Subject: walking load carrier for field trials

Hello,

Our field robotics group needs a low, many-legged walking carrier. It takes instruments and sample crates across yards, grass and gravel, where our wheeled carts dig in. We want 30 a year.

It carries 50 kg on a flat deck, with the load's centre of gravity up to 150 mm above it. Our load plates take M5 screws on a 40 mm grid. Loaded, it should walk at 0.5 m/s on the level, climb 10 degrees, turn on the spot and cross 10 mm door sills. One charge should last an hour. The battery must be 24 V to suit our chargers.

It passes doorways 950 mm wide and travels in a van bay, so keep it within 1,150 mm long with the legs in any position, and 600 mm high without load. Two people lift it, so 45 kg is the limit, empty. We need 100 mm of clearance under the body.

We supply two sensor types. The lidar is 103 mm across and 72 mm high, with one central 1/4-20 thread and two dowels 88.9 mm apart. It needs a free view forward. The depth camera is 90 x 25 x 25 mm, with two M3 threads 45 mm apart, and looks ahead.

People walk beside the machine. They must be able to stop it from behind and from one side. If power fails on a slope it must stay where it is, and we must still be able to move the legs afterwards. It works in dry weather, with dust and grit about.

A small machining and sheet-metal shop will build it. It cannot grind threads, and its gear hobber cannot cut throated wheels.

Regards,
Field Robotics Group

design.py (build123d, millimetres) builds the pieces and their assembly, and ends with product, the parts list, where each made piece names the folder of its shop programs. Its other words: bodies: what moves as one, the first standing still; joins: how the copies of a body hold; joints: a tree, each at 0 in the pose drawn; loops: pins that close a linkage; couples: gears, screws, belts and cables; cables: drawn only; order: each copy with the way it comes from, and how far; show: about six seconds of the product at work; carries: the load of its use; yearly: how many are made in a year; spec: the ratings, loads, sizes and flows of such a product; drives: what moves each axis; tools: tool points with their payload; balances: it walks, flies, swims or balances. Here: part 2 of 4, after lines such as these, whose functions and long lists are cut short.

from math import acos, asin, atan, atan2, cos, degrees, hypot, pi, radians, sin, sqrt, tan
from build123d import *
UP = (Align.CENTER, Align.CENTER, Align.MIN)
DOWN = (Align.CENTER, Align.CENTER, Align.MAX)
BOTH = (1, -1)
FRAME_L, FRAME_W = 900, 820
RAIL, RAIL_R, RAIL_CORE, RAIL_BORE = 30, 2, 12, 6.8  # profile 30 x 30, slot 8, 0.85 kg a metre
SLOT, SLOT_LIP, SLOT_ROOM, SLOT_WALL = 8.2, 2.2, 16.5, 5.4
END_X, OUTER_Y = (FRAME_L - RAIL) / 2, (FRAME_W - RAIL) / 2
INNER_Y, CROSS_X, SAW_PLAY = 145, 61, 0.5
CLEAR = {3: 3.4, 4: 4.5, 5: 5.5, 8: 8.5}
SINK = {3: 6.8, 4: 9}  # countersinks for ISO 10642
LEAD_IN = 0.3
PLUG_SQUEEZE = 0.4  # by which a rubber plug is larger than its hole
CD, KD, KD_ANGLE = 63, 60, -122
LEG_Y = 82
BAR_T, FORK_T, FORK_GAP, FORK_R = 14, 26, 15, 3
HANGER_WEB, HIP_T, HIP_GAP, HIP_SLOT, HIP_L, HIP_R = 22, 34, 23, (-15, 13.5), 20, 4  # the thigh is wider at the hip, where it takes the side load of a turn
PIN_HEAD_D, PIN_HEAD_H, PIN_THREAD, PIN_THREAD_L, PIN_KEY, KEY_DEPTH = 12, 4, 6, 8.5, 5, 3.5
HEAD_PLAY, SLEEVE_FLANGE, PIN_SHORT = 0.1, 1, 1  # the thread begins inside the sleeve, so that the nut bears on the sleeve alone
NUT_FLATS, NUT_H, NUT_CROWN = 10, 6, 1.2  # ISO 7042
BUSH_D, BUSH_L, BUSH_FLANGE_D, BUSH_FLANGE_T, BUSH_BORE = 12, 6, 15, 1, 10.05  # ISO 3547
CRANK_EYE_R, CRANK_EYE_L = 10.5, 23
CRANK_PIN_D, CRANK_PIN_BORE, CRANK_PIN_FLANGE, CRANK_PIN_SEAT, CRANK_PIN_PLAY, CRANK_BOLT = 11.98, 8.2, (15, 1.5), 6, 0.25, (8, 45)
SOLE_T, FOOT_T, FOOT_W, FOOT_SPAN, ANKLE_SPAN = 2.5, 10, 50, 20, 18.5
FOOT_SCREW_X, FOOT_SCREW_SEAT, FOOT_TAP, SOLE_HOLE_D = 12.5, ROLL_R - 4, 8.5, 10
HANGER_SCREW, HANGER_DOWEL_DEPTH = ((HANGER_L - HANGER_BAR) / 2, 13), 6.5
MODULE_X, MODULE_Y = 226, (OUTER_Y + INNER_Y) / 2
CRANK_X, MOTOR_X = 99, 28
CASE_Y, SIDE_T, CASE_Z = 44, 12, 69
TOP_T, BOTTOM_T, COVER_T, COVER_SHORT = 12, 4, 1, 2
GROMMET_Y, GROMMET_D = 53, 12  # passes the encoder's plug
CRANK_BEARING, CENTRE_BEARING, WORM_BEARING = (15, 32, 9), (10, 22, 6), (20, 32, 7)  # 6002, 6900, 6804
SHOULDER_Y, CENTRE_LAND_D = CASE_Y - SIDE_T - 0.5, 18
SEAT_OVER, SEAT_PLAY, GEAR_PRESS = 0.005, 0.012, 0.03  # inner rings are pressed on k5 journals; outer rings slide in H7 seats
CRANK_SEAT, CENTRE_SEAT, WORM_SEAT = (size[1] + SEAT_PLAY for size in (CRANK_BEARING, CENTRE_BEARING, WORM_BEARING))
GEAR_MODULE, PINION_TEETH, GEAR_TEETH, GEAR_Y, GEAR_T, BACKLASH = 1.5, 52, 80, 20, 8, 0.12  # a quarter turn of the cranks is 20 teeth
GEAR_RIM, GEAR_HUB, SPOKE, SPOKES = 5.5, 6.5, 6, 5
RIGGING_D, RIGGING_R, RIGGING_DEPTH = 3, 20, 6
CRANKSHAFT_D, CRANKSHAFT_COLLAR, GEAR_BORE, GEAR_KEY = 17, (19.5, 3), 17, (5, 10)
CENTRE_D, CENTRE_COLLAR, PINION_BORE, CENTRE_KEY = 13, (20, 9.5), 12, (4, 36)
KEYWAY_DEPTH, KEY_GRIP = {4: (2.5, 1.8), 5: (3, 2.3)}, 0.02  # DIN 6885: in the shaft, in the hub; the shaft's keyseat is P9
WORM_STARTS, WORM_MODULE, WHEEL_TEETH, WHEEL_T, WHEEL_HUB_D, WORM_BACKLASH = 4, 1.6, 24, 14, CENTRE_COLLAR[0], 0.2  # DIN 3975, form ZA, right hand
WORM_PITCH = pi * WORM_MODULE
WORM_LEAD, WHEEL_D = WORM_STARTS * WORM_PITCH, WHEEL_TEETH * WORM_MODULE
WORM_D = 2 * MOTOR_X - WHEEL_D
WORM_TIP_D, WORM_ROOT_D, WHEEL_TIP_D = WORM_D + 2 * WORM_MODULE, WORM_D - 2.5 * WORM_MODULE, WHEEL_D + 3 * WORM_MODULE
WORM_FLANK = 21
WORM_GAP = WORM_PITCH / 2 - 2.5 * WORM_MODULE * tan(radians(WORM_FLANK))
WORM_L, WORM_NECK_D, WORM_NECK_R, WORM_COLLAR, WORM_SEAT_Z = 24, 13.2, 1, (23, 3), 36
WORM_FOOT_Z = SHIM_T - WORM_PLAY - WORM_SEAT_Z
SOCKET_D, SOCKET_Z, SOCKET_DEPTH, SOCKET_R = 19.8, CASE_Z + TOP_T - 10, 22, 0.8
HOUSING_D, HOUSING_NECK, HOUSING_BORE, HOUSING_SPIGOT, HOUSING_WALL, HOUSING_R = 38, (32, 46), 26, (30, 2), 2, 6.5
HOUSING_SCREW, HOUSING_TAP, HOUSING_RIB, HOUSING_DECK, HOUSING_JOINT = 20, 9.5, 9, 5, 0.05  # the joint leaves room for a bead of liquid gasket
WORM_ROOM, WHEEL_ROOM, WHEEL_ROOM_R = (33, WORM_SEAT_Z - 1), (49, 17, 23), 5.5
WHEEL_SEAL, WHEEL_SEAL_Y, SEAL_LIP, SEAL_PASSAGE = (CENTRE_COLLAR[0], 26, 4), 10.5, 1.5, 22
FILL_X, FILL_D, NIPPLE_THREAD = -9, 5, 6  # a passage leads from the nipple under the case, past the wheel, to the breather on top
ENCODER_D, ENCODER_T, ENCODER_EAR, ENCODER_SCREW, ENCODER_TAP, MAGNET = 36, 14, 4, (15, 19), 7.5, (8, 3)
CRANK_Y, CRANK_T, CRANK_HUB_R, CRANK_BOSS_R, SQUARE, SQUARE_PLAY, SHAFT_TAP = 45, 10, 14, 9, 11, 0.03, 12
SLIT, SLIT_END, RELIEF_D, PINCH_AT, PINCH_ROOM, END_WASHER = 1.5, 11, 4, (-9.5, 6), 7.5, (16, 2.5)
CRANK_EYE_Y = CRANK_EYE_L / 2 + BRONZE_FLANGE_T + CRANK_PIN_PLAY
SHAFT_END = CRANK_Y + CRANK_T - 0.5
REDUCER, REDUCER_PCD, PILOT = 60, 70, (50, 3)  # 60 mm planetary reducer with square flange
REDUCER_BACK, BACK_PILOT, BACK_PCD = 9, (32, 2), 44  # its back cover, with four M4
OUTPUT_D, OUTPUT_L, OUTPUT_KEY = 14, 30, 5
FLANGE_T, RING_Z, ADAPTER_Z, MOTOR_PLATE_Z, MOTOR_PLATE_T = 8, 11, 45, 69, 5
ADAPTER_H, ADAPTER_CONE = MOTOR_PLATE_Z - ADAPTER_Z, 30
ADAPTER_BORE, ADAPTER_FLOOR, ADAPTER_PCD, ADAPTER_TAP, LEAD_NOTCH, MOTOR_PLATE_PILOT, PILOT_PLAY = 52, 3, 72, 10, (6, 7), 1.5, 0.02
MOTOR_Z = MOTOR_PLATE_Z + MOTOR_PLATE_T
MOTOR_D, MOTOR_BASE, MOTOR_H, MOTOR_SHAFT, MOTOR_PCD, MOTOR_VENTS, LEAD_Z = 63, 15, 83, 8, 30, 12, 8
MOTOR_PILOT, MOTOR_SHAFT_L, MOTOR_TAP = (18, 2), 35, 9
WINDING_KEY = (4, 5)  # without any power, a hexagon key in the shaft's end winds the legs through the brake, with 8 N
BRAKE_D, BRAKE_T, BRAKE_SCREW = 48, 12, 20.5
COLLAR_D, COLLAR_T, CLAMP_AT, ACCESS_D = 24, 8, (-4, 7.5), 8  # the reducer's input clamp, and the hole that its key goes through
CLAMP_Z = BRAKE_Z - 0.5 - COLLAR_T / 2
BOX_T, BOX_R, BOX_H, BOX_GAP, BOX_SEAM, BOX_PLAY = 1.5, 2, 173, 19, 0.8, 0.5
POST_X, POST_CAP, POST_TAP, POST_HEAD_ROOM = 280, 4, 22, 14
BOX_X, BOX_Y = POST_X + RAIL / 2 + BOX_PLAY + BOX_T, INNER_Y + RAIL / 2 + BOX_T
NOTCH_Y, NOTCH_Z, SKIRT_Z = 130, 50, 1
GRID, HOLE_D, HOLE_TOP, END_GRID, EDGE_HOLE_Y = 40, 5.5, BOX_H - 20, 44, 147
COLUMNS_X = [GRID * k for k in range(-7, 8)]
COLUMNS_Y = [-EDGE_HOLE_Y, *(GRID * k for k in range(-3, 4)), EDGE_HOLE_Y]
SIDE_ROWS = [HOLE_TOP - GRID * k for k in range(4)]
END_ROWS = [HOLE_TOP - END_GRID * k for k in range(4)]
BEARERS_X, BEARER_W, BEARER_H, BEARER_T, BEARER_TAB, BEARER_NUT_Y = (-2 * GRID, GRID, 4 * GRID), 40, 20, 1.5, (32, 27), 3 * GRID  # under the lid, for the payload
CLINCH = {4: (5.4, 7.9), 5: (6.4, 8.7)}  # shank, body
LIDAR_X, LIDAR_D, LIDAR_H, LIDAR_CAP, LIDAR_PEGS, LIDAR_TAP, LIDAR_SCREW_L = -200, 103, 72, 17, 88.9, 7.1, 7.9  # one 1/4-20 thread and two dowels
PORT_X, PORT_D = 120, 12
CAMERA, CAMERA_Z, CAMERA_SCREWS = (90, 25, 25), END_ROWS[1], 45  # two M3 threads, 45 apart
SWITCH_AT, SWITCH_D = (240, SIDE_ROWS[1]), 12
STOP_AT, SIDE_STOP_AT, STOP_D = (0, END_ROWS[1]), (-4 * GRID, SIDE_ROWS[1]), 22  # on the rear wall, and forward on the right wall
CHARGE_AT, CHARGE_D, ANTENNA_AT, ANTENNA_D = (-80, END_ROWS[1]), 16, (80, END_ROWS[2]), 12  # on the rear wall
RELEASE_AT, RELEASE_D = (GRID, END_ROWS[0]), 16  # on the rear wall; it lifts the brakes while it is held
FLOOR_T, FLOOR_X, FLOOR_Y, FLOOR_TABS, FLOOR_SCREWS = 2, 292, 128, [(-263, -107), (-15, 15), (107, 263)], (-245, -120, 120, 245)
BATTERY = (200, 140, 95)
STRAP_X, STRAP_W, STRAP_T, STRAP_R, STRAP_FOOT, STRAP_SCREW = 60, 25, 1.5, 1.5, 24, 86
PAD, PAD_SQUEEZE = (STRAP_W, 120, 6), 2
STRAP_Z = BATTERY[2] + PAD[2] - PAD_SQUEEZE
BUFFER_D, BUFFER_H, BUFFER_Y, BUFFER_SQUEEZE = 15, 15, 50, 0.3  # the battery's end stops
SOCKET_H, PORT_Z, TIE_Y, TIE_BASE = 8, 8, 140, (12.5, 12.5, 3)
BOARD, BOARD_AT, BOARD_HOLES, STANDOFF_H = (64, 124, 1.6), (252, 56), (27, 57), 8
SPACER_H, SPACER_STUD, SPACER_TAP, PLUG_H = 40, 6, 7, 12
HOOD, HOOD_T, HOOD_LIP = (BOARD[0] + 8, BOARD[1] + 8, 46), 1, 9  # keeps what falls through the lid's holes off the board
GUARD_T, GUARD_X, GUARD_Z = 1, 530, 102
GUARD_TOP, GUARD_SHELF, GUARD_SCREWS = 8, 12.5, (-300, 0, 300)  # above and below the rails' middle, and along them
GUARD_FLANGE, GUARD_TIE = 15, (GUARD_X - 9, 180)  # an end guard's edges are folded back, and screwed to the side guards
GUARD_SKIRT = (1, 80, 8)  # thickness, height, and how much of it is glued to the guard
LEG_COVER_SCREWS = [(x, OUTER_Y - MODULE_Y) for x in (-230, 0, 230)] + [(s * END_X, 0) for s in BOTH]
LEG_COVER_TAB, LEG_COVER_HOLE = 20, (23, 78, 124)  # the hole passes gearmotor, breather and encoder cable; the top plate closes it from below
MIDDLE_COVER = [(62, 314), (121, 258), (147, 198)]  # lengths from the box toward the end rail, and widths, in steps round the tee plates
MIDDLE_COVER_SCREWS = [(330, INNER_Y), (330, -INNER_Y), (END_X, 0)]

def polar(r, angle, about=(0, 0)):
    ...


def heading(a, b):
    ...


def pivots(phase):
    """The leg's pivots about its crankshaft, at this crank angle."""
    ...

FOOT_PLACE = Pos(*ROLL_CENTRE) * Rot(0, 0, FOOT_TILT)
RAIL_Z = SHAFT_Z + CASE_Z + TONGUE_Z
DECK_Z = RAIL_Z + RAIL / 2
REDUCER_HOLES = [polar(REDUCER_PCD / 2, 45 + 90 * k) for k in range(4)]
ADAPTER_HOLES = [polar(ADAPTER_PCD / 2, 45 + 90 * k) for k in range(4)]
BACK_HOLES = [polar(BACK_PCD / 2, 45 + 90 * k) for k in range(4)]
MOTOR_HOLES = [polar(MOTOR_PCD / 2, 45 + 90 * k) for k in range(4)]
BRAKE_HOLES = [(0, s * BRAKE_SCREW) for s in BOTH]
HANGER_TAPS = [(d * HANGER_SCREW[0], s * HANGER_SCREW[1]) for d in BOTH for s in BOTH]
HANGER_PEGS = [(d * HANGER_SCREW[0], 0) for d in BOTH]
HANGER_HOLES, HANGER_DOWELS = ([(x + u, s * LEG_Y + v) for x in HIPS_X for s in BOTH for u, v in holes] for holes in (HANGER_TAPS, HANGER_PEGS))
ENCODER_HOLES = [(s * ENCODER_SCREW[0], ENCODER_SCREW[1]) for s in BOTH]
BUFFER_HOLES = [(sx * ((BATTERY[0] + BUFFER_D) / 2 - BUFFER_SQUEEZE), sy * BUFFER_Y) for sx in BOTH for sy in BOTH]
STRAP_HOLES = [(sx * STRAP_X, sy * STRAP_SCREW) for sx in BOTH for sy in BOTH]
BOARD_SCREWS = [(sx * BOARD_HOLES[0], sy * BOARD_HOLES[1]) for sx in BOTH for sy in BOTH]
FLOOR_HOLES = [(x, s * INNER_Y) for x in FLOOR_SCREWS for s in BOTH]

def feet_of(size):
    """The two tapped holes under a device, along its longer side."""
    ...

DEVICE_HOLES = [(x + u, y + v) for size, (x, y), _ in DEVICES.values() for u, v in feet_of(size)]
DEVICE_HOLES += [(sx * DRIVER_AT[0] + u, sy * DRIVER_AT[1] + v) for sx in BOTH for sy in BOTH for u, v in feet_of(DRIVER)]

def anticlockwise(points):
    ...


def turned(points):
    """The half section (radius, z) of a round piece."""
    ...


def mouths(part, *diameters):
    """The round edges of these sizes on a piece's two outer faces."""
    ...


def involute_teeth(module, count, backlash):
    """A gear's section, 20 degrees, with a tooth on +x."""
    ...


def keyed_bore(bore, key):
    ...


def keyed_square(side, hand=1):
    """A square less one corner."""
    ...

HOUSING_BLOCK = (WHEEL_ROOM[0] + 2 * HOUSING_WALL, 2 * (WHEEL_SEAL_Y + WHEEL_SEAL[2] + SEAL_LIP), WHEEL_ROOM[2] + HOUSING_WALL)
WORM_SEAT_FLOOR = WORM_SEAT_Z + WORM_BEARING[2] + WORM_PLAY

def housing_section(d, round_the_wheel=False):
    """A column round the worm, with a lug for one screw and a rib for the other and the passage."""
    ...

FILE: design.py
def make_worm_housing():
    """One half: the worm's axis is z, and the centre shaft lies in the joint"""
    with BuildPart() as part:
        for section, top in ((housing_section(HOUSING_D, True), HOUSING_BLOCK[2]), (housing_section(HOUSING_D), HOUSING_NECK[1]), (housing_section(HOUSING_NECK[0]), CASE_Z)):
            extrude(Pos(0, 0, HOUSING_JOINT) * section, top - HOUSING_JOINT)
        with Locations((0, 0, CASE_Z)):
            Cylinder(HOUSING_SPIGOT[0] / 2 - PILOT_PLAY, HOUSING_SPIGOT[1], align=UP)
        chamfer(part.edges().group_by(Axis.Z)[-1], LEAD_IN)
        (room, mouth), seat, bore = WORM_ROOM, WORM_SEAT / 2, HOUSING_BORE / 2
        revolve(turned([(0, 0), (room / 2, 0), (room / 2, mouth), (seat, mouth + room / 2 - seat), (seat, WORM_SEAT_FLOOR), (bore, WORM_SEAT_FLOOR),
                        (bore, CASE_Z + HOUSING_SPIGOT[1]), (0, CASE_Z + HOUSING_SPIGOT[1])]), Axis.Z, mode=Mode.SUBTRACT)
        with BuildSketch():
            with Locations((-MOTOR_X, 0)):
                RectangleRounded(*WHEEL_ROOM[:2], WHEEL_ROOM_R)
        extrude(amount=WHEEL_ROOM[2], mode=Mode.SUBTRACT)
        with Locations(Pos(-MOTOR_X, 0) * Rot(90, 0, 0)):
            Cylinder(SEAL_PASSAGE / 2, HOUSING_D, mode=Mode.SUBTRACT)
            with Locations(*[(0, 0, s * (WHEEL_SEAL_Y + WHEEL_SEAL[2] / 2)) for s in BOTH]):  # a groove for each seal
                Cylinder(WHEEL_SEAL[1] / 2, WHEEL_SEAL[2], mode=Mode.SUBTRACT)
        with Locations((FILL_X - MOTOR_X, 0)):
            Hole(FILL_D / 2)
        with Locations(*[(s * HOUSING_SCREW, 0, CASE_Z) for s in BOTH]):  # M4
            Cylinder(4 / 2, HOUSING_TAP, align=DOWN, mode=Mode.SUBTRACT)
    return part.part


def make_reducer_adapter():
    """Sits on the reducer's back, and houses its input clamp and the brake."""
    with BuildPart() as part:
        with BuildSketch():
            RectangleRounded(REDUCER, REDUCER, 3)
        extrude(amount=ADAPTER_H)
        Cone(REDUCER / 2 - 0.1, REDUCER / 2 - 0.1 + ADAPTER_H / tan(radians(ADAPTER_CONE)), ADAPTER_H, align=UP, mode=Mode.INTERSECT)
        with Locations((0, 0, ADAPTER_H)):
            CounterBoreHole(BACK_PILOT[0] / 2 + PILOT_PLAY, ADAPTER_BORE / 2, ADAPTER_H - ADAPTER_FLOOR)
        chamfer(mouths(part.part, ADAPTER_BORE, BACK_PILOT[0] + 2 * PILOT_PLAY), LEAD_IN)
        with Locations(*[(x, y, ADAPTER_H) for x, y in ADAPTER_HOLES]):  # M3
            Hole(3 / 2, ADAPTER_TAP)
        with Locations(*BACK_HOLES):
            Hole(CLEAR[4] / 2)
        with Locations((-REDUCER / 2, 0, ADAPTER_H)):  # notch for the brake's lead
            Box(12, *LEAD_NOTCH, align=DOWN, mode=Mode.SUBTRACT)
        with Locations(Pos(0, CLAMP_AT[1], CLAMP_Z - ADAPTER_Z) * Rot(0, -90, 0)):
            Cylinder(ACCESS_D / 2, REDUCER, align=UP, mode=Mode.SUBTRACT)
    return part.part


def make_motor_plate():
    """Its bore centres the motor, its recess the brake, and its spigot both on the adapter."""
    with BuildPart() as part:
        with BuildSketch():
            RectangleRounded(REDUCER, REDUCER, 3)
        extrude(amount=MOTOR_PLATE_T)
        with BuildSketch():
            Circle(ADAPTER_BORE / 2 - PILOT_PLAY)
            Circle(BRAKE_D / 2 + PILOT_PLAY, mode=Mode.SUBTRACT)
        extrude(amount=-MOTOR_PLATE_PILOT)
        Hole(MOTOR_PILOT[0] / 2 + PILOT_PLAY)
        chamfer(mouths(part.part, MOTOR_PILOT[0] + 2 * PILOT_PLAY, BRAKE_D + 2 * PILOT_PLAY), LEAD_IN)
        with Locations(*[(x, y, MOTOR_PLATE_T) for x, y in ADAPTER_HOLES]):
            CounterSinkHole(CLEAR[3] / 2, SINK[3] / 2, counter_sink_angle=90)
        with Locations(*[Pos(x, y) * Rot(180, 0, 0) for x, y in MOTOR_HOLES]):
            CounterSinkHole(CLEAR[4] / 2, SINK[4] / 2, counter_sink_angle=90)
        with Locations(*BRAKE_HOLES):  # M3
            Hole(3 / 2)
    return part.part


# ================================================================ gearing
def spoke_windows(teeth, bore):
    with BuildSketch() as sketch:
        Circle(GEAR_MODULE * teeth / 2 - GEAR_RIM)
        Circle(bore / 2 + GEAR_HUB, mode=Mode.SUBTRACT)
        with PolarLocations(0, SPOKES):
            Rectangle(GEAR_MODULE * teeth / 2, SPOKE, align=(Align.MIN, Align.CENTER), mode=Mode.SUBTRACT)
        fillet(sketch.vertices(), 3.5)
    return sketch.sketch


def spur_gear(teeth, bore, key, rigged=False):
    with BuildPart() as part:
        extrude(involute_teeth(GEAR_MODULE, teeth, BACKLASH), GEAR_T, dir=(0, 0, 1))
        extrude(spoke_windows(teeth, bore), GEAR_T, mode=Mode.SUBTRACT)
        revolve(turned([(0, 0), (bore / 2 + 0.5, 0), (bore / 2, 0.5), (bore / 2, GEAR_T - 0.5), (bore / 2 + 0.5, GEAR_T), (0, GEAR_T)]), Axis.Z, mode=Mode.SUBTRACT)
        extrude(keyed_bore(bore, key), GEAR_T, mode=Mode.SUBTRACT)
        if rigged:  # keyway, rigging hole and a tooth lie on one line
            with Locations((RIGGING_R, 0)):
                Hole(RIGGING_D / 2)
    return part.part


def make_crank_gear():
    return spur_gear(GEAR_TEETH, GEAR_BORE, GEAR_KEY[0], rigged=True)


def make_pinion():
    return spur_gear(PINION_TEETH, PINION_BORE, CENTRE_KEY[0])


def wheel_gap(z):
    """The gap that the worm sweeps out of the wheel in the plane z: there its thread is a rack, which rolls on the wheel's pitch circle."""
    pitch_r, reach = WHEEL_D / 2, WORM_TIP_D / 2 + WORM_MODULE / 4
    root_r = MOTOR_X - sqrt(reach**2 - z**2)

    def flank(radius, side):
        angles = []
        for r in (reach - 0.02 * k for k in range(round((reach - max(abs(z), WORM_ROOT_D / 2)) / 0.02))):
            x = MOTOR_X - sqrt(r**2 - z**2)
            rack = WORM_LEAD / (2 * pi) * asin(z / r) + side * (WORM_PITCH / 4 + (WORM_D / 2 - r) * tan(radians(WORM_FLANK)) + WORM_BACKLASH / 2)
            if x < radius + 1e-6:
                angles += [atan2(y, x) - (y - rack) / pitch_r for y in (s * sqrt(abs(radius**2 - x**2)) for s in BOTH)]
        return Vector(*polar(radius, degrees(side * max(side * a for a in angles))), z)

    steps = [k / 6 for k in range(7)]
    left, right = (Edge.make_spline([flank(root_r + (WHEEL_TIP_D / 2 + 0.2 - root_r) * t**1.5, side) for t in steps], parameters=steps) for side in BOTH)
    return Face(Wire([right, Edge.make_line(right @ 1, left @ 1), left, Edge.make_line(left @ 0, right @ 0)]))


def make_worm_wheel():
    """Throated, so that each tooth wraps the worm and bears along a line."""
    r = PINION_BORE / 2
    with BuildPart() as gap:
        loft([wheel_gap((WHEEL_T + 0.2) * (k / 6 - 0.5)) for k in range(7)])
    with BuildPart() as part:
        Cylinder(WHEEL_TIP_D / 2, WHEEL_T)
        Torus(MOTOR_X, WORM_D / 2 - WORM_MODULE, mode=Mode.SUBTRACT)
        with PolarLocations(0, WHEEL_TEETH, 180 / WHEEL_TEETH):
            add(gap.part, mode=Mode.SUBTRACT)
        Cylinder(WHEEL_HUB_D / 2, GEAR_Y, align=UP)
        chamfer(part.edges().group_by(Axis.Z)[-1], 0.5)
        revolve(turned([(0, -WHEEL_T / 2), (r + 0.5, -WHEEL_T / 2), (r, 0.5 - WHEEL_T / 2), (r, GEAR_Y), (0, GEAR_Y)]), Axis.Z, mode=Mode.SUBTRACT)
        extrude(keyed_bore(PINION_BORE, CENTRE_KEY[0]), GEAR_Y, both=True, mode=Mode.SUBTRACT)
    return part.part


def worm_profile():
    seat, collar, neck = WORM_BEARING[0] / 2 + SEAT_OVER / 2, WORM_COLLAR[0] / 2, WORM_NECK_D / 2
    foot, end, inner = WORM_FOOT_Z - WORM_BEARING[2], WORM_SEAT_Z + WORM_BEARING[2], WORM_SEAT_Z - WORM_COLLAR[1]
    half = [(WORM_TIP_D / 2, WORM_L / 2), (neck, WORM_L / 2), (neck, inner), (collar, inner)]
    return [(0, foot), (seat - 0.5, foot), (seat, foot + 0.5), (seat, WORM_FOOT_Z), (collar, WORM_FOOT_Z), *((r, -z) for r, z in half[::-1]), *half,
            (collar, WORM_SEAT_Z), (seat, WORM_SEAT_Z), (seat, end), (SOCKET_D / 2, end + 0.5), (SOCKET_D / 2, SOCKET_Z - 0.5), (SOCKET_D / 2 - 0.5, SOCKET_Z),
            (OUTPUT_D / 2 + 0.5, SOCKET_Z), (OUTPUT_D / 2, SOCKET_Z - 0.5), (OUTPUT_D / 2, SOCKET_Z - SOCKET_DEPTH), (0, SOCKET_Z - SOCKET_DEPTH)]


def make_worm():
    root, out = WORM_ROOT_D / 2, WORM_TIP_D / 2 + 0.2
    wide = WORM_GAP / 2 + (out - root) * tan(radians(WORM_FLANK))
    with BuildPart() as groove:
        sweep(turned([(root, -WORM_GAP / 2), (out, -wide), (out, wide), (root, WORM_GAP / 2)]), Edge.make_helix(WORM_LEAD, WORM_LEAD, WORM_D / 2), is_frenet=True)
    with BuildPart() as part:
        revolve(turned(worm_profile()), Axis.Z)
        fillet([e for e in part.edges().filter_by(GeomType.CIRCLE) if abs(e.arc_center.Z - SOCKET_Z + SOCKET_DEPTH) < 1e-3], SOCKET_R)
        fillet([e for e in part.edges().filter_by(GeomType.CIRCLE) if abs(2 * e.radius - WORM_NECK_D) < 1e-3], WORM_NECK_R)
        for start in range(WORM_STARTS):
            for z in (-WORM_LEAD, 0):
                with Locations(Pos(0, 0, z) * Rot(0, 0, 360 * start / WORM_STARTS)):
                    add(groove.part, mode=Mode.SUBTRACT)
        with BuildSketch(Plane.YZ):  # slot for the reducer's key
            with Locations((0, SOCKET_Z)):
                SlotOverall(2 * (SOCKET_DEPTH - 2), OUTPUT_KEY, rotation=90)
        extrude(amount=SOCKET_D, mode=Mode.SUBTRACT)
    return part.part


def keyseat(shaft_d, key, z):
    with BuildSketch(Plane.YZ.offset(shaft_d / 2 - KEYWAY_DEPTH[key[0]][0])) as sketch:
        with Locations((0, z)):
            SlotOverall(key[1], key[0] - KEY_GRIP, rotation=90)
    return sketch.sketch


GEAR_KEY_Z, CENTRE_KEY_Z = GEAR_Y + GEAR_KEY[1] / 2 + 0.5, (CENTRE_KEY[1] - WHEEL_T) / 2 + 0.5


def centre_shaft_profile():
    journal, seat, collar = CENTRE_BEARING[0] / 2 + SEAT_OVER / 2, PINION_BORE / 2 + GEAR_PRESS / 2, CENTRE_COLLAR[0] / 2
    stop, back = -WHEEL_T / 2, -WHEEL_T / 2 - CENTRE_COLLAR[1]
    return [(0, -CASE_Y - 1), (journal - 1, -CASE_Y - 1), (journal, -CASE_Y), (journal, -SHOULDER_Y), (CENTRE_D / 2, -SHOULDER_Y), (CENTRE_D / 2, back), (collar - 0.5, back), (collar, back + 1),
            (collar, stop), (seat, stop), (seat, SHOULDER_Y - 0.5), (seat - 0.2, SHOULDER_Y), (journal, SHOULDER_Y), (journal, CASE_Y), (journal - 1, CASE_Y + 1), (0, CASE_Y + 1)]


def make_centre_shaft():
    with BuildPart() as part:
        revolve(turned(centre_shaft_profile()), Axis.Z)
        extrude(keyseat(PINION_BORE, CENTRE_KEY, CENTRE_KEY_Z), 5, mode=Mode.SUBTRACT)
    return part.part


def crankshaft_profile():
    journal, seat, body = CRANK_BEARING[0] / 2 + SEAT_OVER / 2, GEAR_BORE / 2 + GEAR_PRESS / 2, CRANKSHAFT_D / 2
    collar, back = CRANKSHAFT_COLLAR[0] / 2, GEAR_Y - CRANKSHAFT_COLLAR[1]
    return [(0, -SHAFT_END), (journal - 0.5, -SHAFT_END), (journal, 0.5 - SHAFT_END), (journal, -SHOULDER_Y), (body, -SHOULDER_Y), (body, back - 2), (collar, back), (collar, GEAR_Y),
            (seat, GEAR_Y), (seat, SHOULDER_Y - 0.5), (seat - 0.2, SHOULDER_Y), (journal, SHOULDER_Y), (journal, SHAFT_END - 0.5), (journal - 0.5, SHAFT_END), (0, SHAFT_END)]


def make_crankshaft():
    with BuildPart() as part:
        revolve(turned(crankshaft_profile()), Axis.Z)
        extrude(keyseat(GEAR_BORE, GEAR_KEY, GEAR_KEY_Z), 5, mode=Mode.SUBTRACT)
        for s in BOTH:
            with BuildSketch(Plane.XY.offset(s * CRANK_Y)):
                Circle(CRANKSHAFT_D / 2)
                Polygon(*keyed_square(SQUARE - SQUARE_PLAY, s), align=None, mode=Mode.SUBTRACT)
            extrude(amount=s * CRANK_T, mode=Mode.SUBTRACT)
            with Locations((0, 0, s * (SHAFT_END - SHAFT_TAP / 2))):
                Cylinder(4 / 2, SHAFT_TAP, mode=Mode.SUBTRACT)
    return part.part


# ================================================================ box
def lid_holes():
    """(x, y, diameter)"""
    own = [(s * PORT_X, 0, PORT_D) for s in BOTH] + [(LIDAR_X, 0, 7)] + [(LIDAR_X, s * LIDAR_PEGS / 2, 4.3) for s in BOTH]
    return own + [(x, y, HOLE_D) for x in COLUMNS_X for y in COLUMNS_Y if all(hypot(x - u, y - v) > 10 for u, v, _ in own)]


def side_holes(side):
    """(x, z, diameter)"""
    own = {SWITCH_AT: SWITCH_D + 0.4} if side < 0 else {SIDE_STOP_AT: STOP_D + 0.4}
    return [(x, z, own.get((x, z), HOLE_D)) for x in COLUMNS_X for z in SIDE_ROWS]


def end_holes(end):
    """(y, z, diameter)"""
    rear = [(*STOP_AT, STOP_D + 0.4), (*CHARGE_AT, CHARGE_D + 0.4), (*ANTENNA_AT, ANTENNA_D + 0.4), (*RELEASE_AT, RELEASE_D + 0.4)]
    own = rear if end > 0 else [(0, CAMERA_Z, PORT_D)] + [(s * CAMERA_SCREWS / 2, CAMERA_Z, CLEAR[3]) for s in BOTH]
    return own + [(y, z, HOLE_D) for y in COLUMNS_Y for z in END_ROWS if (abs(y) < NOTCH_Y or z > NOTCH_Z) and all(hypot(y - u, z - v) > 10 for u, v, _ in own)]


def perforated(outline, holes):
    return Face(Wire.make_polygon(anticlockwise(outline)), [Pos(x, y) * Wire.make_circle(d / 2) for x, y, d in holes])


BEND = BOX_R + BOX_T
LID_X, LID_Y, WALL_Z = BOX_X - BEND, BOX_Y - BEND, BOX_H - BEND
END_WALL_Y = BOX_Y - BOX_T - BOX_SEAM
SIDE_WALL = [(BOX_X, WALL_Z), (BOX_X, BOX_GAP), (-BOX_X, BOX_GAP), (-BOX_X, WALL_Z)]
END_WALL = [(s * y, z) for s in BOTH for y, z in [(END_WALL_Y, WALL_Z), (END_WALL_Y, NOTCH_Z), (NOTCH_Y, NOTCH_Z), (NOTCH_Y, SKIRT_Z)][::s]]


def make_box_cover():
    with BuildPart() as part:
        extrude(Pos(0, 0, BOX_H) * perforated([(LID_X, LID_Y), (-LID_X, LID_Y), (-LID_X, -LID_Y), (LID_X, -LID_Y)], lid_holes()), BOX_T, dir=(0, 0, -1))
        for s in BOTH:
            extrude(Plane.XZ.offset(-s * BOX_Y) * perforated(SIDE_WALL, side_holes(s)), BOX_T, dir=(0, -s, 0))
            extrude(Plane.YZ.offset(s * BOX_X) * perforated(END_WALL, end_holes(s)), BOX_T, dir=(-s, 0, 0))
            for plane, at, half in ((Plane.YZ, LID_Y, LID_X), (Plane.XZ, LID_X, LID_Y)):
                with BuildSketch(plane):
                    with Locations((s * at, WALL_Z)):
                        Circle(BEND)
                        Circle(BOX_R, mode=Mode.SUBTRACT)
                        Rectangle(BEND, BEND, align=(Align.MIN if s > 0 else Align.MAX, Align.MIN), mode=Mode.INTERSECT)
                extrude(amount=half, both=True)
    return part.part


BEARER_Y, BEARER_SCREW = BOX_Y - BOX_T, BOX_H - BOX_T - HOLE_TOP
BEARER_HOLES = [(0, y, CLINCH[5][0] if abs(y) == BEARER_NUT_Y else HOLE_D) for y in COLUMNS_Y]


def channel(plane, width, heights, t):
    """A sheet with both edges folded down; its top lies on the plane's x axis."""
    with BuildSketch(plane) as sketch:
        with BuildLine():
            x = (width - t) / 2
            FilletPolyline((x, -heights[1]), (x, -t / 2), (-x, -t / 2), (-x, -heights[0]), radius=1.5 * t)
        trace(line_width=t)
    return sketch.sketch


def make_lid_bearer():
    """Lies against the lid, from side wall to side wall, and takes the payload's screws"""
    with BuildPart() as part:
        extrude(channel(Plane.XZ, BEARER_W, [BEARER_H] * 2, BEARER_T), BEARER_Y - 3 * BEARER_T, both=True)
        extrude(channel(Plane.YZ, 2 * BEARER_Y, [BEARER_TAB[1]] * 2, BEARER_T), BEARER_TAB[0] / 2, both=True)
        for x, y, d in BEARER_HOLES:
            with Locations((x, y)):
                Hole(d / 2)
        with Locations(Pos(0, 0, -BEARER_SCREW) * Rot(90, 0, 0)):
            Hole(CLINCH[4][0] / 2)
    return part.part


def make_board_hood():
    """Closed on top and on three sides; the leads leave under the lip of the fourth"""
    with BuildPart() as part:
        extrude(channel(Plane.XZ, HOOD[0], [HOOD_LIP, HOOD[2]], HOOD_T), HOOD[1] / 2 - 3 * HOOD_T, both=True)
        extrude(channel(Plane.YZ, HOOD[1], [HOOD[2]] * 2, HOOD_T), HOOD[0] / 2 - 3 * HOOD_T, both=True)
        with Locations(*BOARD_SCREWS):
            Hole(CLEAR[3] / 2)
    return part.part


def make_box_floor():
    with BuildPart() as part:
        with BuildSketch() as sketch:
            Rectangle(2 * FLOOR_X, 2 * FLOOR_Y)
            for x0, x1 in FLOOR_TABS:
                with Locations(((x0 + x1) / 2, 0)):
                    Rectangle(x1 - x0, 2 * INNER_Y + RAIL)
            fillet(sketch.vertices(), 5)
            for holes, d in ((FLOOR_HOLES, CLEAR[5]), (DEVICE_HOLES + BUFFER_HOLES, CLEAR[4]), (STRAP_HOLES, CLINCH[4][0]),
                             ([(BOARD_AT[0] + x, BOARD_AT[1] + y) for x, y in BOARD_SCREWS], 4.2)):
                with Locations(*holes):
                    Circle(d / 2, mode=Mode.SUBTRACT)
        extrude(amount=FLOOR_T)
    return part.part


def strap_line():
    """The middle of the strap's sheet, (y, z)."""
    y, z = BATTERY[1] / 2 + 0.5 + STRAP_T / 2, STRAP_Z + STRAP_T / 2
    half = [(y + STRAP_FOOT, STRAP_T / 2), (y, STRAP_T / 2), (y, z)]
    return half + [(-a, b) for a, b in half[::-1]]


def make_battery_strap():
    with BuildPart() as part:
        with BuildSketch(Plane.YZ):
            with BuildLine():
                FilletPolyline(*strap_line(), radius=STRAP_R + STRAP_T / 2)
            trace(line_width=STRAP_T)
        extrude(amount=STRAP_W / 2, both=True)
        with Locations((0, STRAP_SCREW), (0, -STRAP_SCREW)):
            Hole(CLEAR[5] / 2)
    return part.part


def make_control_board():
    with BuildPart() as part:
        with BuildSketch():
            Rectangle(*BOARD[:2])
            with Locations(*BOARD_SCREWS):
                Circle(3.2 / 2, mode=Mode.SUBTRACT)
        extrude(amount=BOARD[2])
    return part.part


# ================================================================ guards
# The rails' outer faces, z pointing out and x along the rail, and the places of the leg covers and middle covers
SIDE_FACES = [Pos(0, s * FRAME_W / 2, RAIL_Z) * Rot(-90 * s, 0, 0) for s in BOTH]
END_FACES = [Pos(s * FRAME_L / 2, 0, RAIL_Z) * Rot(0, 90 * s, 0) * Rot(0, 0, 90) for s in BOTH]
LEG_COVERS = [Pos(0, s * MODULE_Y, DECK_Z) * Rot(0, 0, 90 - 90 * s) for s in BOTH]
MIDDLE_COVERS = [Pos(0, 0, DECK_Z) * Rot(0, 0, 90 - 90 * s) for s in BOTH]
GUARD_SEATS = [face * Pos(x, 0, 0) for face in SIDE_FACES + END_FACES for x in GUARD_SCREWS] + [place * Pos(*p) for place in LEG_COVERS for p in LEG_COVER_SCREWS]
GUARD_SEATS += [place * Pos(*p) for place in MIDDLE_COVERS for p in MIDDLE_COVER_SCREWS]


def make_leg_cover():
    """Lies on the rails over two modules, y outward from their middle; its small holes let the hangers' screws through"""
    inner, outer = BOX_Y + 1 - MODULE_Y, OUTER_Y - (RAIL + 1) / 2 - MODULE_Y
    with BuildPart() as part:
        with BuildSketch():
            with Locations((0, inner)):
                Rectangle(2 * END_X - RAIL - 1, outer - inner, align=(Align.CENTER, Align.MIN))
            for x, y in LEG_COVER_SCREWS:  # tabs on the rails
                SlotCenterPoint((x, y - RAIL / 2) if y else (0.96 * x, 0), (x, y), LEG_COVER_TAB)
            with Locations(*[(s * CROSS_X, v * 85) for s in BOTH for v in BOTH]):  # room for the tee plates
                Rectangle(RAIL + 2, 70, mode=Mode.SUBTRACT)
            with Locations(*[(s * (MODULE_X + LEG_COVER_HOLE[0]), 0) for s in BOTH]):
                Rectangle(*LEG_COVER_HOLE[1:], mode=Mode.SUBTRACT)
            with Locations(*[(s * (MODULE_X + x), y) for s in BOTH for x, y in HANGER_HOLES]):
                Circle(CLEAR[8] / 2, mode=Mode.SUBTRACT)
            with Locations(*LEG_COVER_SCREWS):
                Circle(CLEAR[5] / 2, mode=Mode.SUBTRACT)
        extrude(amount=GUARD_T)
    return part.part


def make_middle_cover():
    """Closes the hole between box, inner rails and end rail; drawn where it stands at the rear"""
    with BuildPart() as part:
        with BuildSketch():
            with Locations((BOX_X + 1, 0)):
                for length, width in MIDDLE_COVER:
                    Rectangle(length, width, align=(Align.MIN, Align.CENTER))
            with Locations(*MIDDLE_COVER_SCREWS):
                Circle(CLEAR[5] / 2, mode=Mode.SUBTRACT)
        extrude(amount=GUARD_T)
    return part.part


def make_side_guard():
    """Drawn where it stands on the right side"""
    with BuildPart() as part:
        with BuildSketch(Plane.XZ.offset(-FRAME_W / 2)):
            with Locations((0, GUARD_Z)):
                Rectangle(2 * GUARD_X, RAIL_Z + GUARD_TOP - GUARD_Z, align=(Align.CENTER, Align.MIN))
            with Locations(*[(x, RAIL_Z) for x in GUARD_SCREWS]):
                Circle(CLEAR[5] / 2, mode=Mode.SUBTRACT)
            with Locations(*[(s * GUARD_TIE[0], GUARD_TIE[1]) for s in BOTH]):
                Circle(CLEAR[4] / 2, mode=Mode.SUBTRACT)
        extrude(amount=-GUARD_T)
    return part.part


def end_guard_line():
    """The middle of the end guard's sheet, (x, z)."""
    x0, x1, z = (FRAME_L + GUARD_T) / 2, GUARD_X - GUARD_T / 2, RAIL_Z - GUARD_SHELF
    return [(x0, RAIL_Z + GUARD_TOP), (x0, z), (x1, z), (x1, GUARD_Z)]


def make_end_guard():
    """Drawn where it stands at the rear"""
    high = RAIL_Z - GUARD_SHELF - 10 - GUARD_Z
    with BuildPart() as part:
        with BuildSketch(Plane.XZ):
            with BuildLine():
                FilletPolyline(*end_guard_line(), radius=1.5 * GUARD_T)
            trace(line_width=GUARD_T)
        extrude(amount=FRAME_W / 2 - 3 * GUARD_T, both=True)
        extrude(channel(Plane((GUARD_X, 0, GUARD_Z + high / 2), (0, 1, 0), (0, 0, -1)), FRAME_W, [GUARD_FLANGE] * 2, GUARD_T), high / 2, both=True)
        with Locations(*[Pos(FRAME_L / 2, y, RAIL_Z) * Rot(0, 90, 0) for y in GUARD_SCREWS]):
            Cylinder(CLEAR[5] / 2, 3 * GUARD_T, mode=Mode.SUBTRACT)
        with Locations(*[Pos(GUARD_TIE[0], s * FRAME_W / 2, GUARD_TIE[1]) * Rot(90, 0, 0) for s in BOTH]):
            Cylinder(CLINCH[4][0] / 2, 3 * GUARD_T, mode=Mode.SUBTRACT)
    return part.part


def rubber_skirt(length):
    with BuildPart() as part:
        Box(length, GUARD_SKIRT[1], GUARD_SKIRT[0], align=UP)
    return part.part


def make_side_skirt():
    return rubber_skirt(2 * GUARD_X)


def make_end_skirt():
    return rubber_skirt(FRAME_W)


# ================================================================ bought parts
# head diameter, head height, key
HEADS = {"ISO4762": {3: (5.5, 3, 2.5), 4: (7, 4, 3), 5: (8.5, 5, 4), 8: (13, 8, 6)}, "ISO10642": {3: (6.72, 1.86, 2), 4: (8.96, 2.48, 2.5)},
         "ISO7380": {3: (5.7, 1.65, 2), 4: (7.6, 2.2, 2.5), 5: (9.5, 2.75, 3), 6.35: (11.1, 3.4, 4)}}


def make_screw(kind, d, length):
    head, high, key = HEADS[kind][d]
    r, top = head / 2, 0 if kind == "ISO10642" else high
    crown = {"ISO4762": [(d / 2, 0), (r, 0), (r, 0.9 * high), (0.9 * r, high)], "ISO10642": [(d / 2, -high), (r, 0)],
             "ISO7380": [(d / 2, 0), (r, 0), (r, 0.15 * high), (0.8 * r, 0.62 * high), (0.45 * r, high)]}[kind]
    with BuildPart() as part:
        revolve(turned([(0, -length), (0.4 * d, -length), (d / 2, 0.1 * d - length), *crown, (0, top)]), Axis.Z)
        with BuildSketch(Plane.XY.offset(top)):
            RegularPolygon(key / 2 * (0.75 if kind == "ISO7380" and key > 0.35 * head else 1), 6, major_radius=False)
        extrude(amount=-0.55 * high, mode=Mode.SUBTRACT)
    return part.part


def make_ring(bore, outside, width):
    with BuildPart() as part:
        Cylinder(outside / 2, width, align=UP)
        if bore:
            Hole(bore / 2)
    return part.part


def make_locknut():
    with BuildPart() as part:
        with BuildSketch():
            RegularPolygon(NUT_FLATS / 2, 6, major_radius=False)
        extrude(amount=NUT_H - NUT_CROWN)
        with Locations((0, 0, NUT_H - NUT_CROWN)):
            Cone(4.7, 4, NUT_CROWN, align=UP)
        Hole(PIN_THREAD / 2)
    return part.part


def make_slot_nut(d):
    """For slot 8; z = 0 is the rail's face."""
    half = [(3.9, -0.8), (3.9, -SLOT_LIP), (6.5, -SLOT_LIP), (6.5, -5.6), (4.3, -7.8)]
    with BuildPart() as part:
        with BuildSketch(Plane.YZ):
            Polygon(*anticlockwise(half + [(-y, z) for y, z in half[::-1]]), align=None)
        extrude(amount=8, both=True)
        Hole(d / 2)
    return part.part


def make_bush(bore, outside, length, flange_d, flange_t):
    """The flange stands on z = 0."""
    with BuildPart() as part:
        revolve(turned([(bore / 2, flange_t), (flange_d / 2, flange_t), (flange_d / 2, 0), (outside / 2, 0), (outside / 2, flange_t - length), (bore / 2, flange_t - length)]), Axis.Z)
    return part.part


def make_end_washer():
    with BuildPart() as part:
        Cylinder(END_WASHER[0] / 2, END_WASHER[1], align=UP)
        with Locations((0, 0, END_WASHER[1])):
            CounterSinkHole(4.3 / 2, SINK[4] / 2, counter_sink_angle=90)
        chamfer(part.edges().filter_by(GeomType.CIRCLE).group_by(SortBy.RADIUS)[-1].sort_by(Axis.Z)[-1], 0.5)
    return part.part

def port_fitting(across, high, crown):
    """M6 on a hexagon, which stands on z = 0."""
    with BuildPart() as part:
        with BuildSketch():
            RegularPolygon(across / 2, 6, major_radius=False)
        extrude(amount=high)
        revolve(turned([(0, -BOTTOM_T), (NIPPLE_THREAD / 2, -BOTTOM_T), (NIPPLE_THREAD / 2, high), *((r, high + z) for r, z in crown)]), Axis.Z)
    return part.part


def make_grease_nipple():
    return port_fitting(7, 3, [(2.4, 1.5), (3.25, 3.5), (3.25, 4.5), (2, 6.5), (0, 6.5)])


def make_breather():
    return port_fitting(8, 3, [(3.2, 0), (2.6, 4), (0, 4)])


def make_spacer():
    with BuildPart() as part:
        with BuildSketch():
            RegularPolygon(5.5 / 2, 6, major_radius=False)
        extrude(amount=SPACER_H)
        Cylinder(3 / 2, SPACER_STUD, align=DOWN)
        with Locations((0, 0, SPACER_H)):
            Hole(3 / 2, SPACER_TAP)
    return part.part


def make_clinch_nut(d):
    return make_bush(d, CLINCH[d][0], 2.9, CLINCH[d][1], 2)


def make_post_cap():
    with BuildPart() as part:
        with BuildSketch():
            RectangleRounded(RAIL, RAIL, RAIL_R + 0.5)
        extrude(amount=POST_CAP)
        fillet(part.edges().group_by(Axis.Z)[-1], BOX_R)
        Cylinder((RAIL_BORE + PLUG_SQUEEZE) / 2, 8, align=DOWN)
    return part.part


def make_buffer():
    with BuildPart() as part:
        Cylinder(BUFFER_D / 2, BUFFER_H, align=UP)
        fillet(part.edges().sort_by(Axis.Z)[-1], 3)
        Cylinder(4 / 2, 9, align=UP, mode=Mode.SUBTRACT)
    return part.part


INNER_RING = {CRANK_BEARING: 20.4, CENTRE_BEARING: 13.8, WORM_BEARING: 23.8}
BORE_UNDER = 0.005  # the middle of a bore's tolerance, ISO 492


def race(size, play):
    """Where the two rings meet; the row of balls is a bead on the outer ring"""
    r, width = INNER_RING[size] / 2 + play, size[2]
    return [(r, 0.3 * width + play), (r - 0.7, 0.4 * width + play), (r - 0.7, 0.6 * width - play), (r, 0.7 * width - play)]


def make_inner_ring(size):
    bore, r, width = (size[0] - BORE_UNDER) / 2, INNER_RING[size] / 2, size[2]
    with BuildPart() as part:
        revolve(turned([(bore, 0), (r, 0), *race(size, 0), (r, width), (bore, width)]), Axis.Z)
    return part.part


def make_outer_ring(size):
    r, land, out, width = INNER_RING[size] / 2 + 0.05, size[1] / 2 - 0.22 * (size[1] - size[0]) / 2, size[1] / 2, size[2]
    with BuildPart() as part:
        revolve(turned([(r, 0.3), (land, 0.3), (land, 0), (out, 0), (out, width), (land, width), (land, width - 0.3), (r, width - 0.3), *race(size, 0.05)[::-1]]), Axis.Z)
    return part.part


def make_key(width, length):
    with BuildPart() as part:
        with BuildSketch(Plane.YZ):
            SlotOverall(length, width, rotation=90)
        extrude(amount=width)
    return part.part


def make_strap_pad():
    with BuildPart() as part:
        Box(*PAD, align=DOWN)
    return part.part


def make_cable_tie(d):
    """Closed round its cable, on an adhesive base."""
    with BuildPart() as part:
        Box(*TIE_BASE, align=UP)
        with BuildSketch(Plane.XZ):
            Rectangle(3, PORT_Z, align=(Align.CENTER, Align.MIN))
            with Locations((0, PORT_Z)):
                Circle(d / 2 + 1.2)
                Circle(d / 2, mode=Mode.SUBTRACT)
        extrude(amount=1.25, both=True)
    return part.part


def make_encoder():
    """Reads a magnet on the centre shaft's end; its socket points to +y."""
    with BuildPart() as part:
        Cylinder(ENCODER_D / 2, ENCODER_T, align=UP)
        with BuildSketch():
            for p in ENCODER_HOLES:
                SlotCenterPoint((p[0] / 2, p[1] / 2), p, 8)
        extrude(amount=ENCODER_EAR)
        with Locations((0, ENCODER_D / 2, GROMMET_Y - CASE_Y)):
            Cylinder(4.5, 2 * SOCKET_H, rotation=(90, 0, 0))
        Cylinder(CENTRE_BEARING[0] / 2 + 1, MAGNET[1] + 2, align=UP, mode=Mode.SUBTRACT)
        with Locations(*ENCODER_HOLES):
            Hole(CLEAR[3] / 2)
    return part.part


def make_reducer_flange():
    with BuildPart() as part:
        with BuildSketch():
            RectangleRounded(REDUCER, REDUCER, 3)
        extrude(amount=FLANGE_T)
        Cylinder(REDUCER / 2 - 0.1, RING_Z, align=UP)
        Cylinder(PILOT[0] / 2 - 0.01, PILOT[1] - 0.2, align=DOWN)
        Hole(17.06 / 2)
        with Locations(*REDUCER_HOLES):
            Hole(CLEAR[5] / 2)
    return part.part


def make_reducer_ring():
    high, pilot, sun = ADAPTER_Z - RING_Z, BACK_PILOT[0] / 2, 12.06 / 2
    with BuildPart() as part:
        revolve(turned([(24.1, 0), (REDUCER / 2 - 0.1, 0), (REDUCER / 2 - 0.1, high), (pilot, high), (pilot, high + BACK_PILOT[1]), (sun, high + BACK_PILOT[1]),
                        (sun, high - REDUCER_BACK), (24.1, high - REDUCER_BACK)]), Axis.Z)
        with Locations(*[(x, y, high) for x, y in BACK_HOLES]):
            Hole(4 / 2, REDUCER_BACK - 0.5)
    return part.part


def make_reducer_output():
    top = ADAPTER_Z - REDUCER_BACK - 0.1
    with BuildPart() as part:
        revolve(turned([(0, -OUTPUT_L), (6.5, -OUTPUT_L), (6.99, 0.5 - OUTPUT_L), (6.99, -PILOT[1]), (8.5, -PILOT[1]), (8.5, RING_Z + 0.1), (24, RING_Z + 0.1), (24, top),
                        (6.1, top), (6.1, 28), (0, 28)]), Axis.Z)
        with BuildSketch(Plane.YZ):
            with Locations((0, 12 - OUTPUT_L)):
                SlotOverall(18, OUTPUT_KEY - 0.03, rotation=90)
        extrude(amount=9)
    return part.part


def flatted(d):
    with BuildSketch() as sketch:
        Circle(d / 2)
        with Locations((d / 2 - 0.7, 0)):
            Rectangle(d, d, align=(Align.MIN, Align.CENTER), mode=Mode.SUBTRACT)
    return sketch.sketch


def make_reducer_input():
    """The sun's shaft, with a slit collar that clamps the motor's."""
    low, high = CLAMP_Z - COLLAR_T / 2, CLAMP_Z + COLLAR_T / 2
    with BuildPart() as part:
        revolve(turned([(0, 28.1), (6, 28.1), (6, low), (COLLAR_D / 2, low), (COLLAR_D / 2, high), (0, high)]), Axis.Z)
        with Locations((0, 0, high)):
            CounterSinkHole(MOTOR_SHAFT / 2, MOTOR_SHAFT / 2 + 0.5, high - MOTOR_Z + MOTOR_SHAFT_L + 1, 90)
            Box(1, COLLAR_D, COLLAR_T, align=(Align.CENTER, Align.MIN, Align.MAX), mode=Mode.SUBTRACT)
        with Locations(Pos(*CLAMP_AT, CLAMP_Z) * Rot(0, -90, 0)):
            Hole(4 / 2)
            Cylinder(CLEAR[4] / 2, -CLAMP_AT[0], align=DOWN, mode=Mode.SUBTRACT)
            Box(COLLAR_T, PINCH_ROOM, COLLAR_D, align=UP, mode=Mode.SUBTRACT)
    return part.part


def make_brake():
    with BuildPart() as part:
        Cylinder(BRAKE_D / 2, BRAKE_T, align=UP)
        Hole(15 / 2)
        Cylinder(33 / 2, 5, align=UP, mode=Mode.SUBTRACT)
        with Locations(*BRAKE_HOLES):
            Hole(CLEAR[3] / 2)
    return part.part


def make_brake_disc():
    with BuildPart() as part:
        revolve(turned([(0, 0), (16, 0), (16, 4.9), (6.9, 4.9), (6.9, 10), (0, 10)]), Axis.Z)
        extrude(flatted(MOTOR_SHAFT + 0.04), 10, mode=Mode.SUBTRACT)
    return part.part


MOTOR_BEARINGS_Z = (1, 73)


def make_motor_stator():
    """The whole outside stands still: base, can and vented end shield."""
    r, pilot, seam = MOTOR_D / 2, MOTOR_PILOT[0] / 2, MOTOR_BASE + 0.6
    outside = [(5, -MOTOR_PILOT[1]), (pilot, -MOTOR_PILOT[1]), (pilot, 0), (r - 5, 0), (r, MOTOR_BASE - 2), (r, MOTOR_BASE), (r - 0.6, MOTOR_BASE), (r - 0.6, seam), (r, seam),
               (r, MOTOR_H - 5), (r - 4, MOTOR_H), (r - 9, MOTOR_H), (12, MOTOR_H - 3), (5, MOTOR_H - 3)]
    with BuildPart() as part:
        revolve(turned([*outside, (5, 71), (22, 71), (22, 66), (17.3, 66), (17.3, MOTOR_BASE), (5, MOTOR_BASE)]), Axis.Z)
        for count, first, z, length, width, depth in ((10, 18, 5, 13, 6, 8), (MOTOR_VENTS, 0, MOTOR_H, 26, 8, 14)):  # vents
            with BuildSketch(*[Plane((*polar(r - depth, a), z), (0, 0, 1), (*polar(1, a), 0)) for a in (first + 360 * k / count for k in range(count))]):
                SlotOverall(length, width)
            extrude(amount=depth, mode=Mode.SUBTRACT)
        with Locations((-r + 3, 0, LEAD_Z)):  # outlet of the leads
            Box(8, 16, 9)
        for z in MOTOR_BEARINGS_Z:
            with Locations((0, 0, z)):
                Cylinder(19 / 2, 6, align=UP, mode=Mode.SUBTRACT)
        with Locations(*MOTOR_HOLES):
            Cylinder(4 / 2, MOTOR_TAP, align=UP, mode=Mode.SUBTRACT)
    return part.part


def make_motor_rotor():
    with BuildPart() as part:
        with Locations((0, 0, MOTOR_BASE + 2)):
            Cylinder(17, 46, align=UP)
        Hole(MOTOR_SHAFT / 2)
    return part.part


def make_motor_shaft():
    r = MOTOR_SHAFT / 2
    with BuildPart() as part:
        extrude(Pos(0, 0, -MOTOR_SHAFT_L) * flatted(MOTOR_SHAFT), MOTOR_SHAFT_L - 3)
        revolve(turned([(0, -3), (r, -3), (r, MOTOR_H - 2.5), (8, MOTOR_H - 2.5), (8, MOTOR_H - 1), (7, MOTOR_H), (0, MOTOR_H)]), Axis.Z)
        with BuildSketch(Plane.XY.offset(MOTOR_H)):
            RegularPolygon(WINDING_KEY[0] / 2, 6, major_radius=False)
        extrude(amount=-WINDING_KEY[1], mode=Mode.SUBTRACT)
    return part.part


def make_lidar_base():
    with BuildPart() as part:
        Cylinder(LIDAR_D / 2, LIDAR_CAP, align=UP)
        with Locations((0, LIDAR_PEGS / 2), (0, -LIDAR_PEGS / 2)):
            Cylinder(2, 3, align=DOWN)
        with Locations((LIDAR_D / 2, 0, 9)):
            Cylinder(6, 14, rotation=(0, 90, 0))
        Cylinder(6.35 / 2, LIDAR_TAP, align=UP, mode=Mode.SUBTRACT)
    return part.part


def make_lidar_cap():
    with BuildPart() as part:
        Cylinder(LIDAR_D / 2, LIDAR_CAP - 2, align=UP)
        fillet(part.edges().sort_by(Axis.Z)[-1], 2)
    return part.part


def make_camera():
    with BuildPart() as part:
        with BuildSketch():
            RectangleRounded(CAMERA[0], CAMERA[1], 10)
        extrude(amount=CAMERA[2])
        with BuildSketch(Plane.XY.offset(CAMERA[2])):
            RectangleRounded(CAMERA[0] - 3, CAMERA[1] - 3, 8.5)
        extrude(amount=-1.5, mode=Mode.SUBTRACT)
        with Locations((CAMERA_SCREWS / 2, 0), (-CAMERA_SCREWS / 2, 0)):
            Cylinder(3 / 2, 6, align=UP, mode=Mode.SUBTRACT)
    return part.part


def make_camera_glass():
    with BuildPart() as part:
        with BuildSketch():
            RectangleRounded(CAMERA[0] - 3, CAMERA[1] - 3, 8.5)
        extrude(amount=1.5)
    return part.part


def make_toggle_switch():
    """z = 0 is the panel's outer face."""
    with BuildPart() as part:
        with Locations((0, 0, -BOX_T)):
            Box(16, 28, 20, align=DOWN)
            Cylinder(SWITCH_D / 2, 12, align=UP)
        with Locations(Pos(0, 0, 8) * Rot(-9, 0, 0)):
            Cone(1.8, 2.6, 20, align=UP)
    return part.part


def make_panel_nut(d, across, high):
    with BuildPart() as part:
        with BuildSketch():
            RegularPolygon(across / 2, 6, major_radius=False)
        extrude(amount=high)
        Hole(d / 2)
    return part.part


def make_stop_button():
    with BuildPart() as part:
        revolve(turned([(0, -38), (9.5, -38), (9.5, -14), (STOP_D / 2, -14), (STOP_D / 2, 0), (14.5, 0), (14.5, 10), (9, 10), (9, 16), (20, 16), (20, 22), (14, 27), (0, 28)]), Axis.Z)
    return part.part


def make_release_button():
    with BuildPart() as part:
        revolve(turned([(0, -22), (6, -22), (6, -10), (RELEASE_D / 2, -10), (RELEASE_D / 2, 0), (9.5, 0), (9.5, 1), (8, 2), (6.2, 2), (6.2, 1.2), (0, 1.2)]), Axis.Z)
    return part.part


def make_charge_socket():
    with BuildPart() as part:
        revolve(turned([(0, -16), (6, -16), (6, -10), (CHARGE_D / 2, -10), (CHARGE_D / 2, 0), (9.5, 0), (9.5, 2), (8, 2), (8, 7), (6.2, 7), (6.2, -2), (0, -2)]), Axis.Z)
    return part.part


ANTENNA_OFF, ANTENNA_H = 31, 80  # a quarter wave clear of the wall


def make_antenna():
    """z = 0 is the panel's outer face, and the whip stands along +y."""
    with BuildPart() as part:
        revolve(turned([(0, -14), (4, -14), (4, -9), (ANTENNA_D / 2, -9), (ANTENNA_D / 2, 0), (9, 0), (9, 4), (5, 6), (5, ANTENNA_OFF + 6), (0, ANTENNA_OFF + 6)]), Axis.Z)
        with Locations(Pos(0, 0, ANTENNA_OFF) * Rot(-90, 0, 0)):
            Cone(4.5, 3, ANTENNA_H, align=UP)
    return part.part


def make_device(size, sockets, side_sockets=(), tapped=True):
    """A cased unit with its keyed sockets."""
    with BuildPart() as part:
        Box(*size, align=UP)
        fillet(part.edges().filter_by(Axis.X), 2)
        with Locations(*[(x, y, size[2]) for x, y in sockets]):
            Box(12, 12, SOCKET_H, align=UP)
        for x in side_sockets:
            with Locations((x, size[1] / 2, PORT_Z)):
                Box(12, 2 * SOCKET_H, 11)
        if tapped:
            with Locations(*feet_of(size)):
                Cylinder(4 / 2, 9, align=UP, mode=Mode.SUBTRACT)
    return part.part


DRIVER_SOCKETS = {"power": (0, -15), "bus in": (-25, -15), "bus out": (25, -15)}  # the bus carries CAN, the torque line and the brake line

# ================================================================ where each copy lies, and the order of assembly
PLACES, BODIES, GAIT, JOINS, JOINTS, LOOPS, COUPLES, DRIVES, CABLES = {}, {"frame": []}, {}, [], [], [], [], [], []
X, Z = Vector(1, 0, 0), Vector(0, 0, 1)
FLIP = Rot(180, 0, 0)
BOTH_FACES = (Pos(), FLIP)
FORWARD = [0, -1, 0]  # a positive turn of the cranks walks toward the lidar's end


def copy(piece, place, body="frame"):
    PLACES.setdefault(piece, []).append(place)
    name = f"{piece}-{len(PLACES[piece])}"
    BODIES.setdefault(body, []).append(name)
    return name


def point(place, x=0, y=0, z=0):
    return [round(v, 4) for v in (place * Pos(x, y, z)).position]


def way(place, x=0, y=0, z=1):
    return [round(v, 6) for v in (place * Pos(x, y, z)).position - place.position]


def put(copies, direction=None, travel=30):
    step = {"put": [copies] if isinstance(copies, str) else list(copies)}
    return step | {"from": list(direction), "travel": travel} if direction else step


def fit(piece, places, travel=25, body="frame", press=None, side=1):
    """Copies that come in along their own z axes, and the step that puts them."""
    names = [copy(piece, place, body) for place in places]
    JOINS.extend([name, press, "press"] for name in names if press)
    return put(names, way(places[0], z=side), travel)


def group(name, steps, direction, travel):
    return [{"group": name, "steps": steps}, put("@" + name, direction, travel)]


def facing(side, x=0, y=0, z=0, angle=0):
    """In a module: z points out of that side, and x rises by the angle."""
    return Pos(x, side * y, z) * Rot(-90 * side, 0, 0) * Rot(0, 0, -side * angle)


def bearing(name, place, shaft, shaft_body):
    """The step that presses a bearing on its shaft."""
    outer, inner = copy(f"{name} bearing outer", place), copy(f"{name} bearing inner", place, shaft_body)
    JOINS.append([inner, shaft, "press"])
    return put([outer, inner], way(place), 40)


def leg(module, name, side, x, phase, crank_body):
    """One six-bar leg: its steps on the bench and on the finished frame."""
    p = {k: (x + u, z) for k, (u, z) in pivots(phase).items()}
    flat = lambda at, angle: module * Pos(p[at][0], side * LEG_Y, p[at][1]) * Rot(90, 0, 0) * Rot(0, 0, angle)
    on_pin = lambda at, y=0: module * facing(side, p[at][0], LEG_Y + y, p[at][1])
    body = {part: f"{name} {part}" for part in ("coupler", "thigh", "link", "shank")}
    places = {"coupler": flat("A", heading(p["A"], p["B"])), "thigh": flat("H", heading(p["H"], p["K"])), "link": flat("C", heading(p["C"], p["D"])),
              "shank": flat("K", heading(p["K"], p["D"]) - KD_ANGLE)}
    bar = {part: copy(part.capitalize(), places[part], body[part]) for part in body}
    bar["hanger"], body["hanger"] = copy("Hip hanger", flat("H", 0)), "frame"
    out, rocker, seat = way(on_pin("H")), places["shank"] * FOOT_PLACE, module * Pos(p["H"][0], side * LEG_Y, CASE_Z)
    half = lambda at: (HIP_T if at == "H" else FORK_T) / 2

    def fork(part, eyes):
        return [put(bar[part]), *(fit("Pivot bush", [on_pin(e) * turn * Pos(0, 0, half(e)) for e in eyes], 10, body[part], bar[part]) for turn in BOTH_FACES)]

    def pinned(*held):
        heads = [(e, body[part], half(e) + BUSH_FLANGE_T + HEAD_PLAY) for e, part in held]
        pins = [copy("Hip pin" if e == "H" else "Pivot pin", on_pin(e, y), on) for e, on, y in heads]
        sleeves = [copy("Pivot sleeve", on_pin(e, -y) * FLIP, on) for e, on, y in heads]
        nuts = [copy("Locknut", on_pin(e, -y - SLEEVE_FLANGE) * FLIP, on) for e, on, y in heads]
        return [put(pins, out, 50), put(sleeves, [-v for v in out], 20), put(nuts, [-v for v in out], 12)]

    foot, sole = copy("Foot", rocker, body["shank"]), copy("Sole", rocker, body["shank"])
    JOINS.append([sole, foot, "glue"])
    shank = [put(bar["shank"]), *group(f"{name} foot", [put(foot), put(sole, out, FOOT_W + 5)], way(rocker, 0, -1, 0), 20),
             fit("Foot screw", [rocker * Pos(s * FOOT_SCREW_X, -FOOT_SCREW_SEAT) * Rot(90, 0, 0) for s in BOTH], 25, body["shank"])]
    coupler = [put(bar["coupler"]), *(fit("Crank bush", [on_pin("A") * turn * Pos(0, 0, CRANK_EYE_L / 2)], 15, body["coupler"], bar["coupler"]) for turn in BOTH_FACES)]
    hanger = [put(bar["hanger"]), fit("Dowel", [seat * Pos(*at, -HANGER_DOWEL_DEPTH) for at in HANGER_PEGS], 12, press=bar["hanger"])]
    bench = [*fork("thigh", "HBK"), *group(f"{name} hanger", hanger, [0, 0, 1], 30),
             *group(body["coupler"], coupler, way(places["coupler"], -1, 0, 0), 30), *pinned(("H", "hanger"), ("B", "coupler")),
             *group(body["link"], fork("link", "CD"), way(places["link"], 1, 0, 0), 30), *pinned(("C", "coupler")),
             *group(body["shank"], shank, way(places["shank"], 0, -1, 0), 80), *pinned(("K", "shank"), ("D", "shank"))]
    # Only the crank pin turns all round; the loops hold hip, knee and link pin to swings of 53, 67 and 36 degrees, and there are no stops
    for joint, on, moves, at in (("crank pin", crank_body, body["coupler"], "A"), ("hip", "frame", body["thigh"], "H"),
                                 ("link pin", body["coupler"], body["link"], "C"), ("knee", body["thigh"], body["shank"], "K")):
        JOINTS.append({"name": f"{name} {joint}", "type": "hinge", "on": on, "moves": moves, "at": point(on_pin(at)), "axis": FORWARD})
    LOOPS.extend({"between": [body[a], body[b]], "at": point(on_pin(at)), "axis": FORWARD} for a, b, at in (("coupler", "thigh", "B"), ("link", "shank", "D")))
    under_the_rail = {"put": ["@" + name], "path": [[0, 0, -25], [60 * v for v in out]]}
    return [{"group": name, "steps": bench}, under_the_rail, fit("Cap screw M4x20", [seat * Pos(*at, TOP_T) for at in HANGER_TAPS]),
            *({"put": [copy(piece, on_pin("A", CRANK_EYE_Y + y), crank_body)], "path": [[60 * v for v in out], [0, 0, -170]]}
              for piece, y in (("Crank pin", 0), ("Crank bolt", CRANK_PIN_FLANGE[1])))]
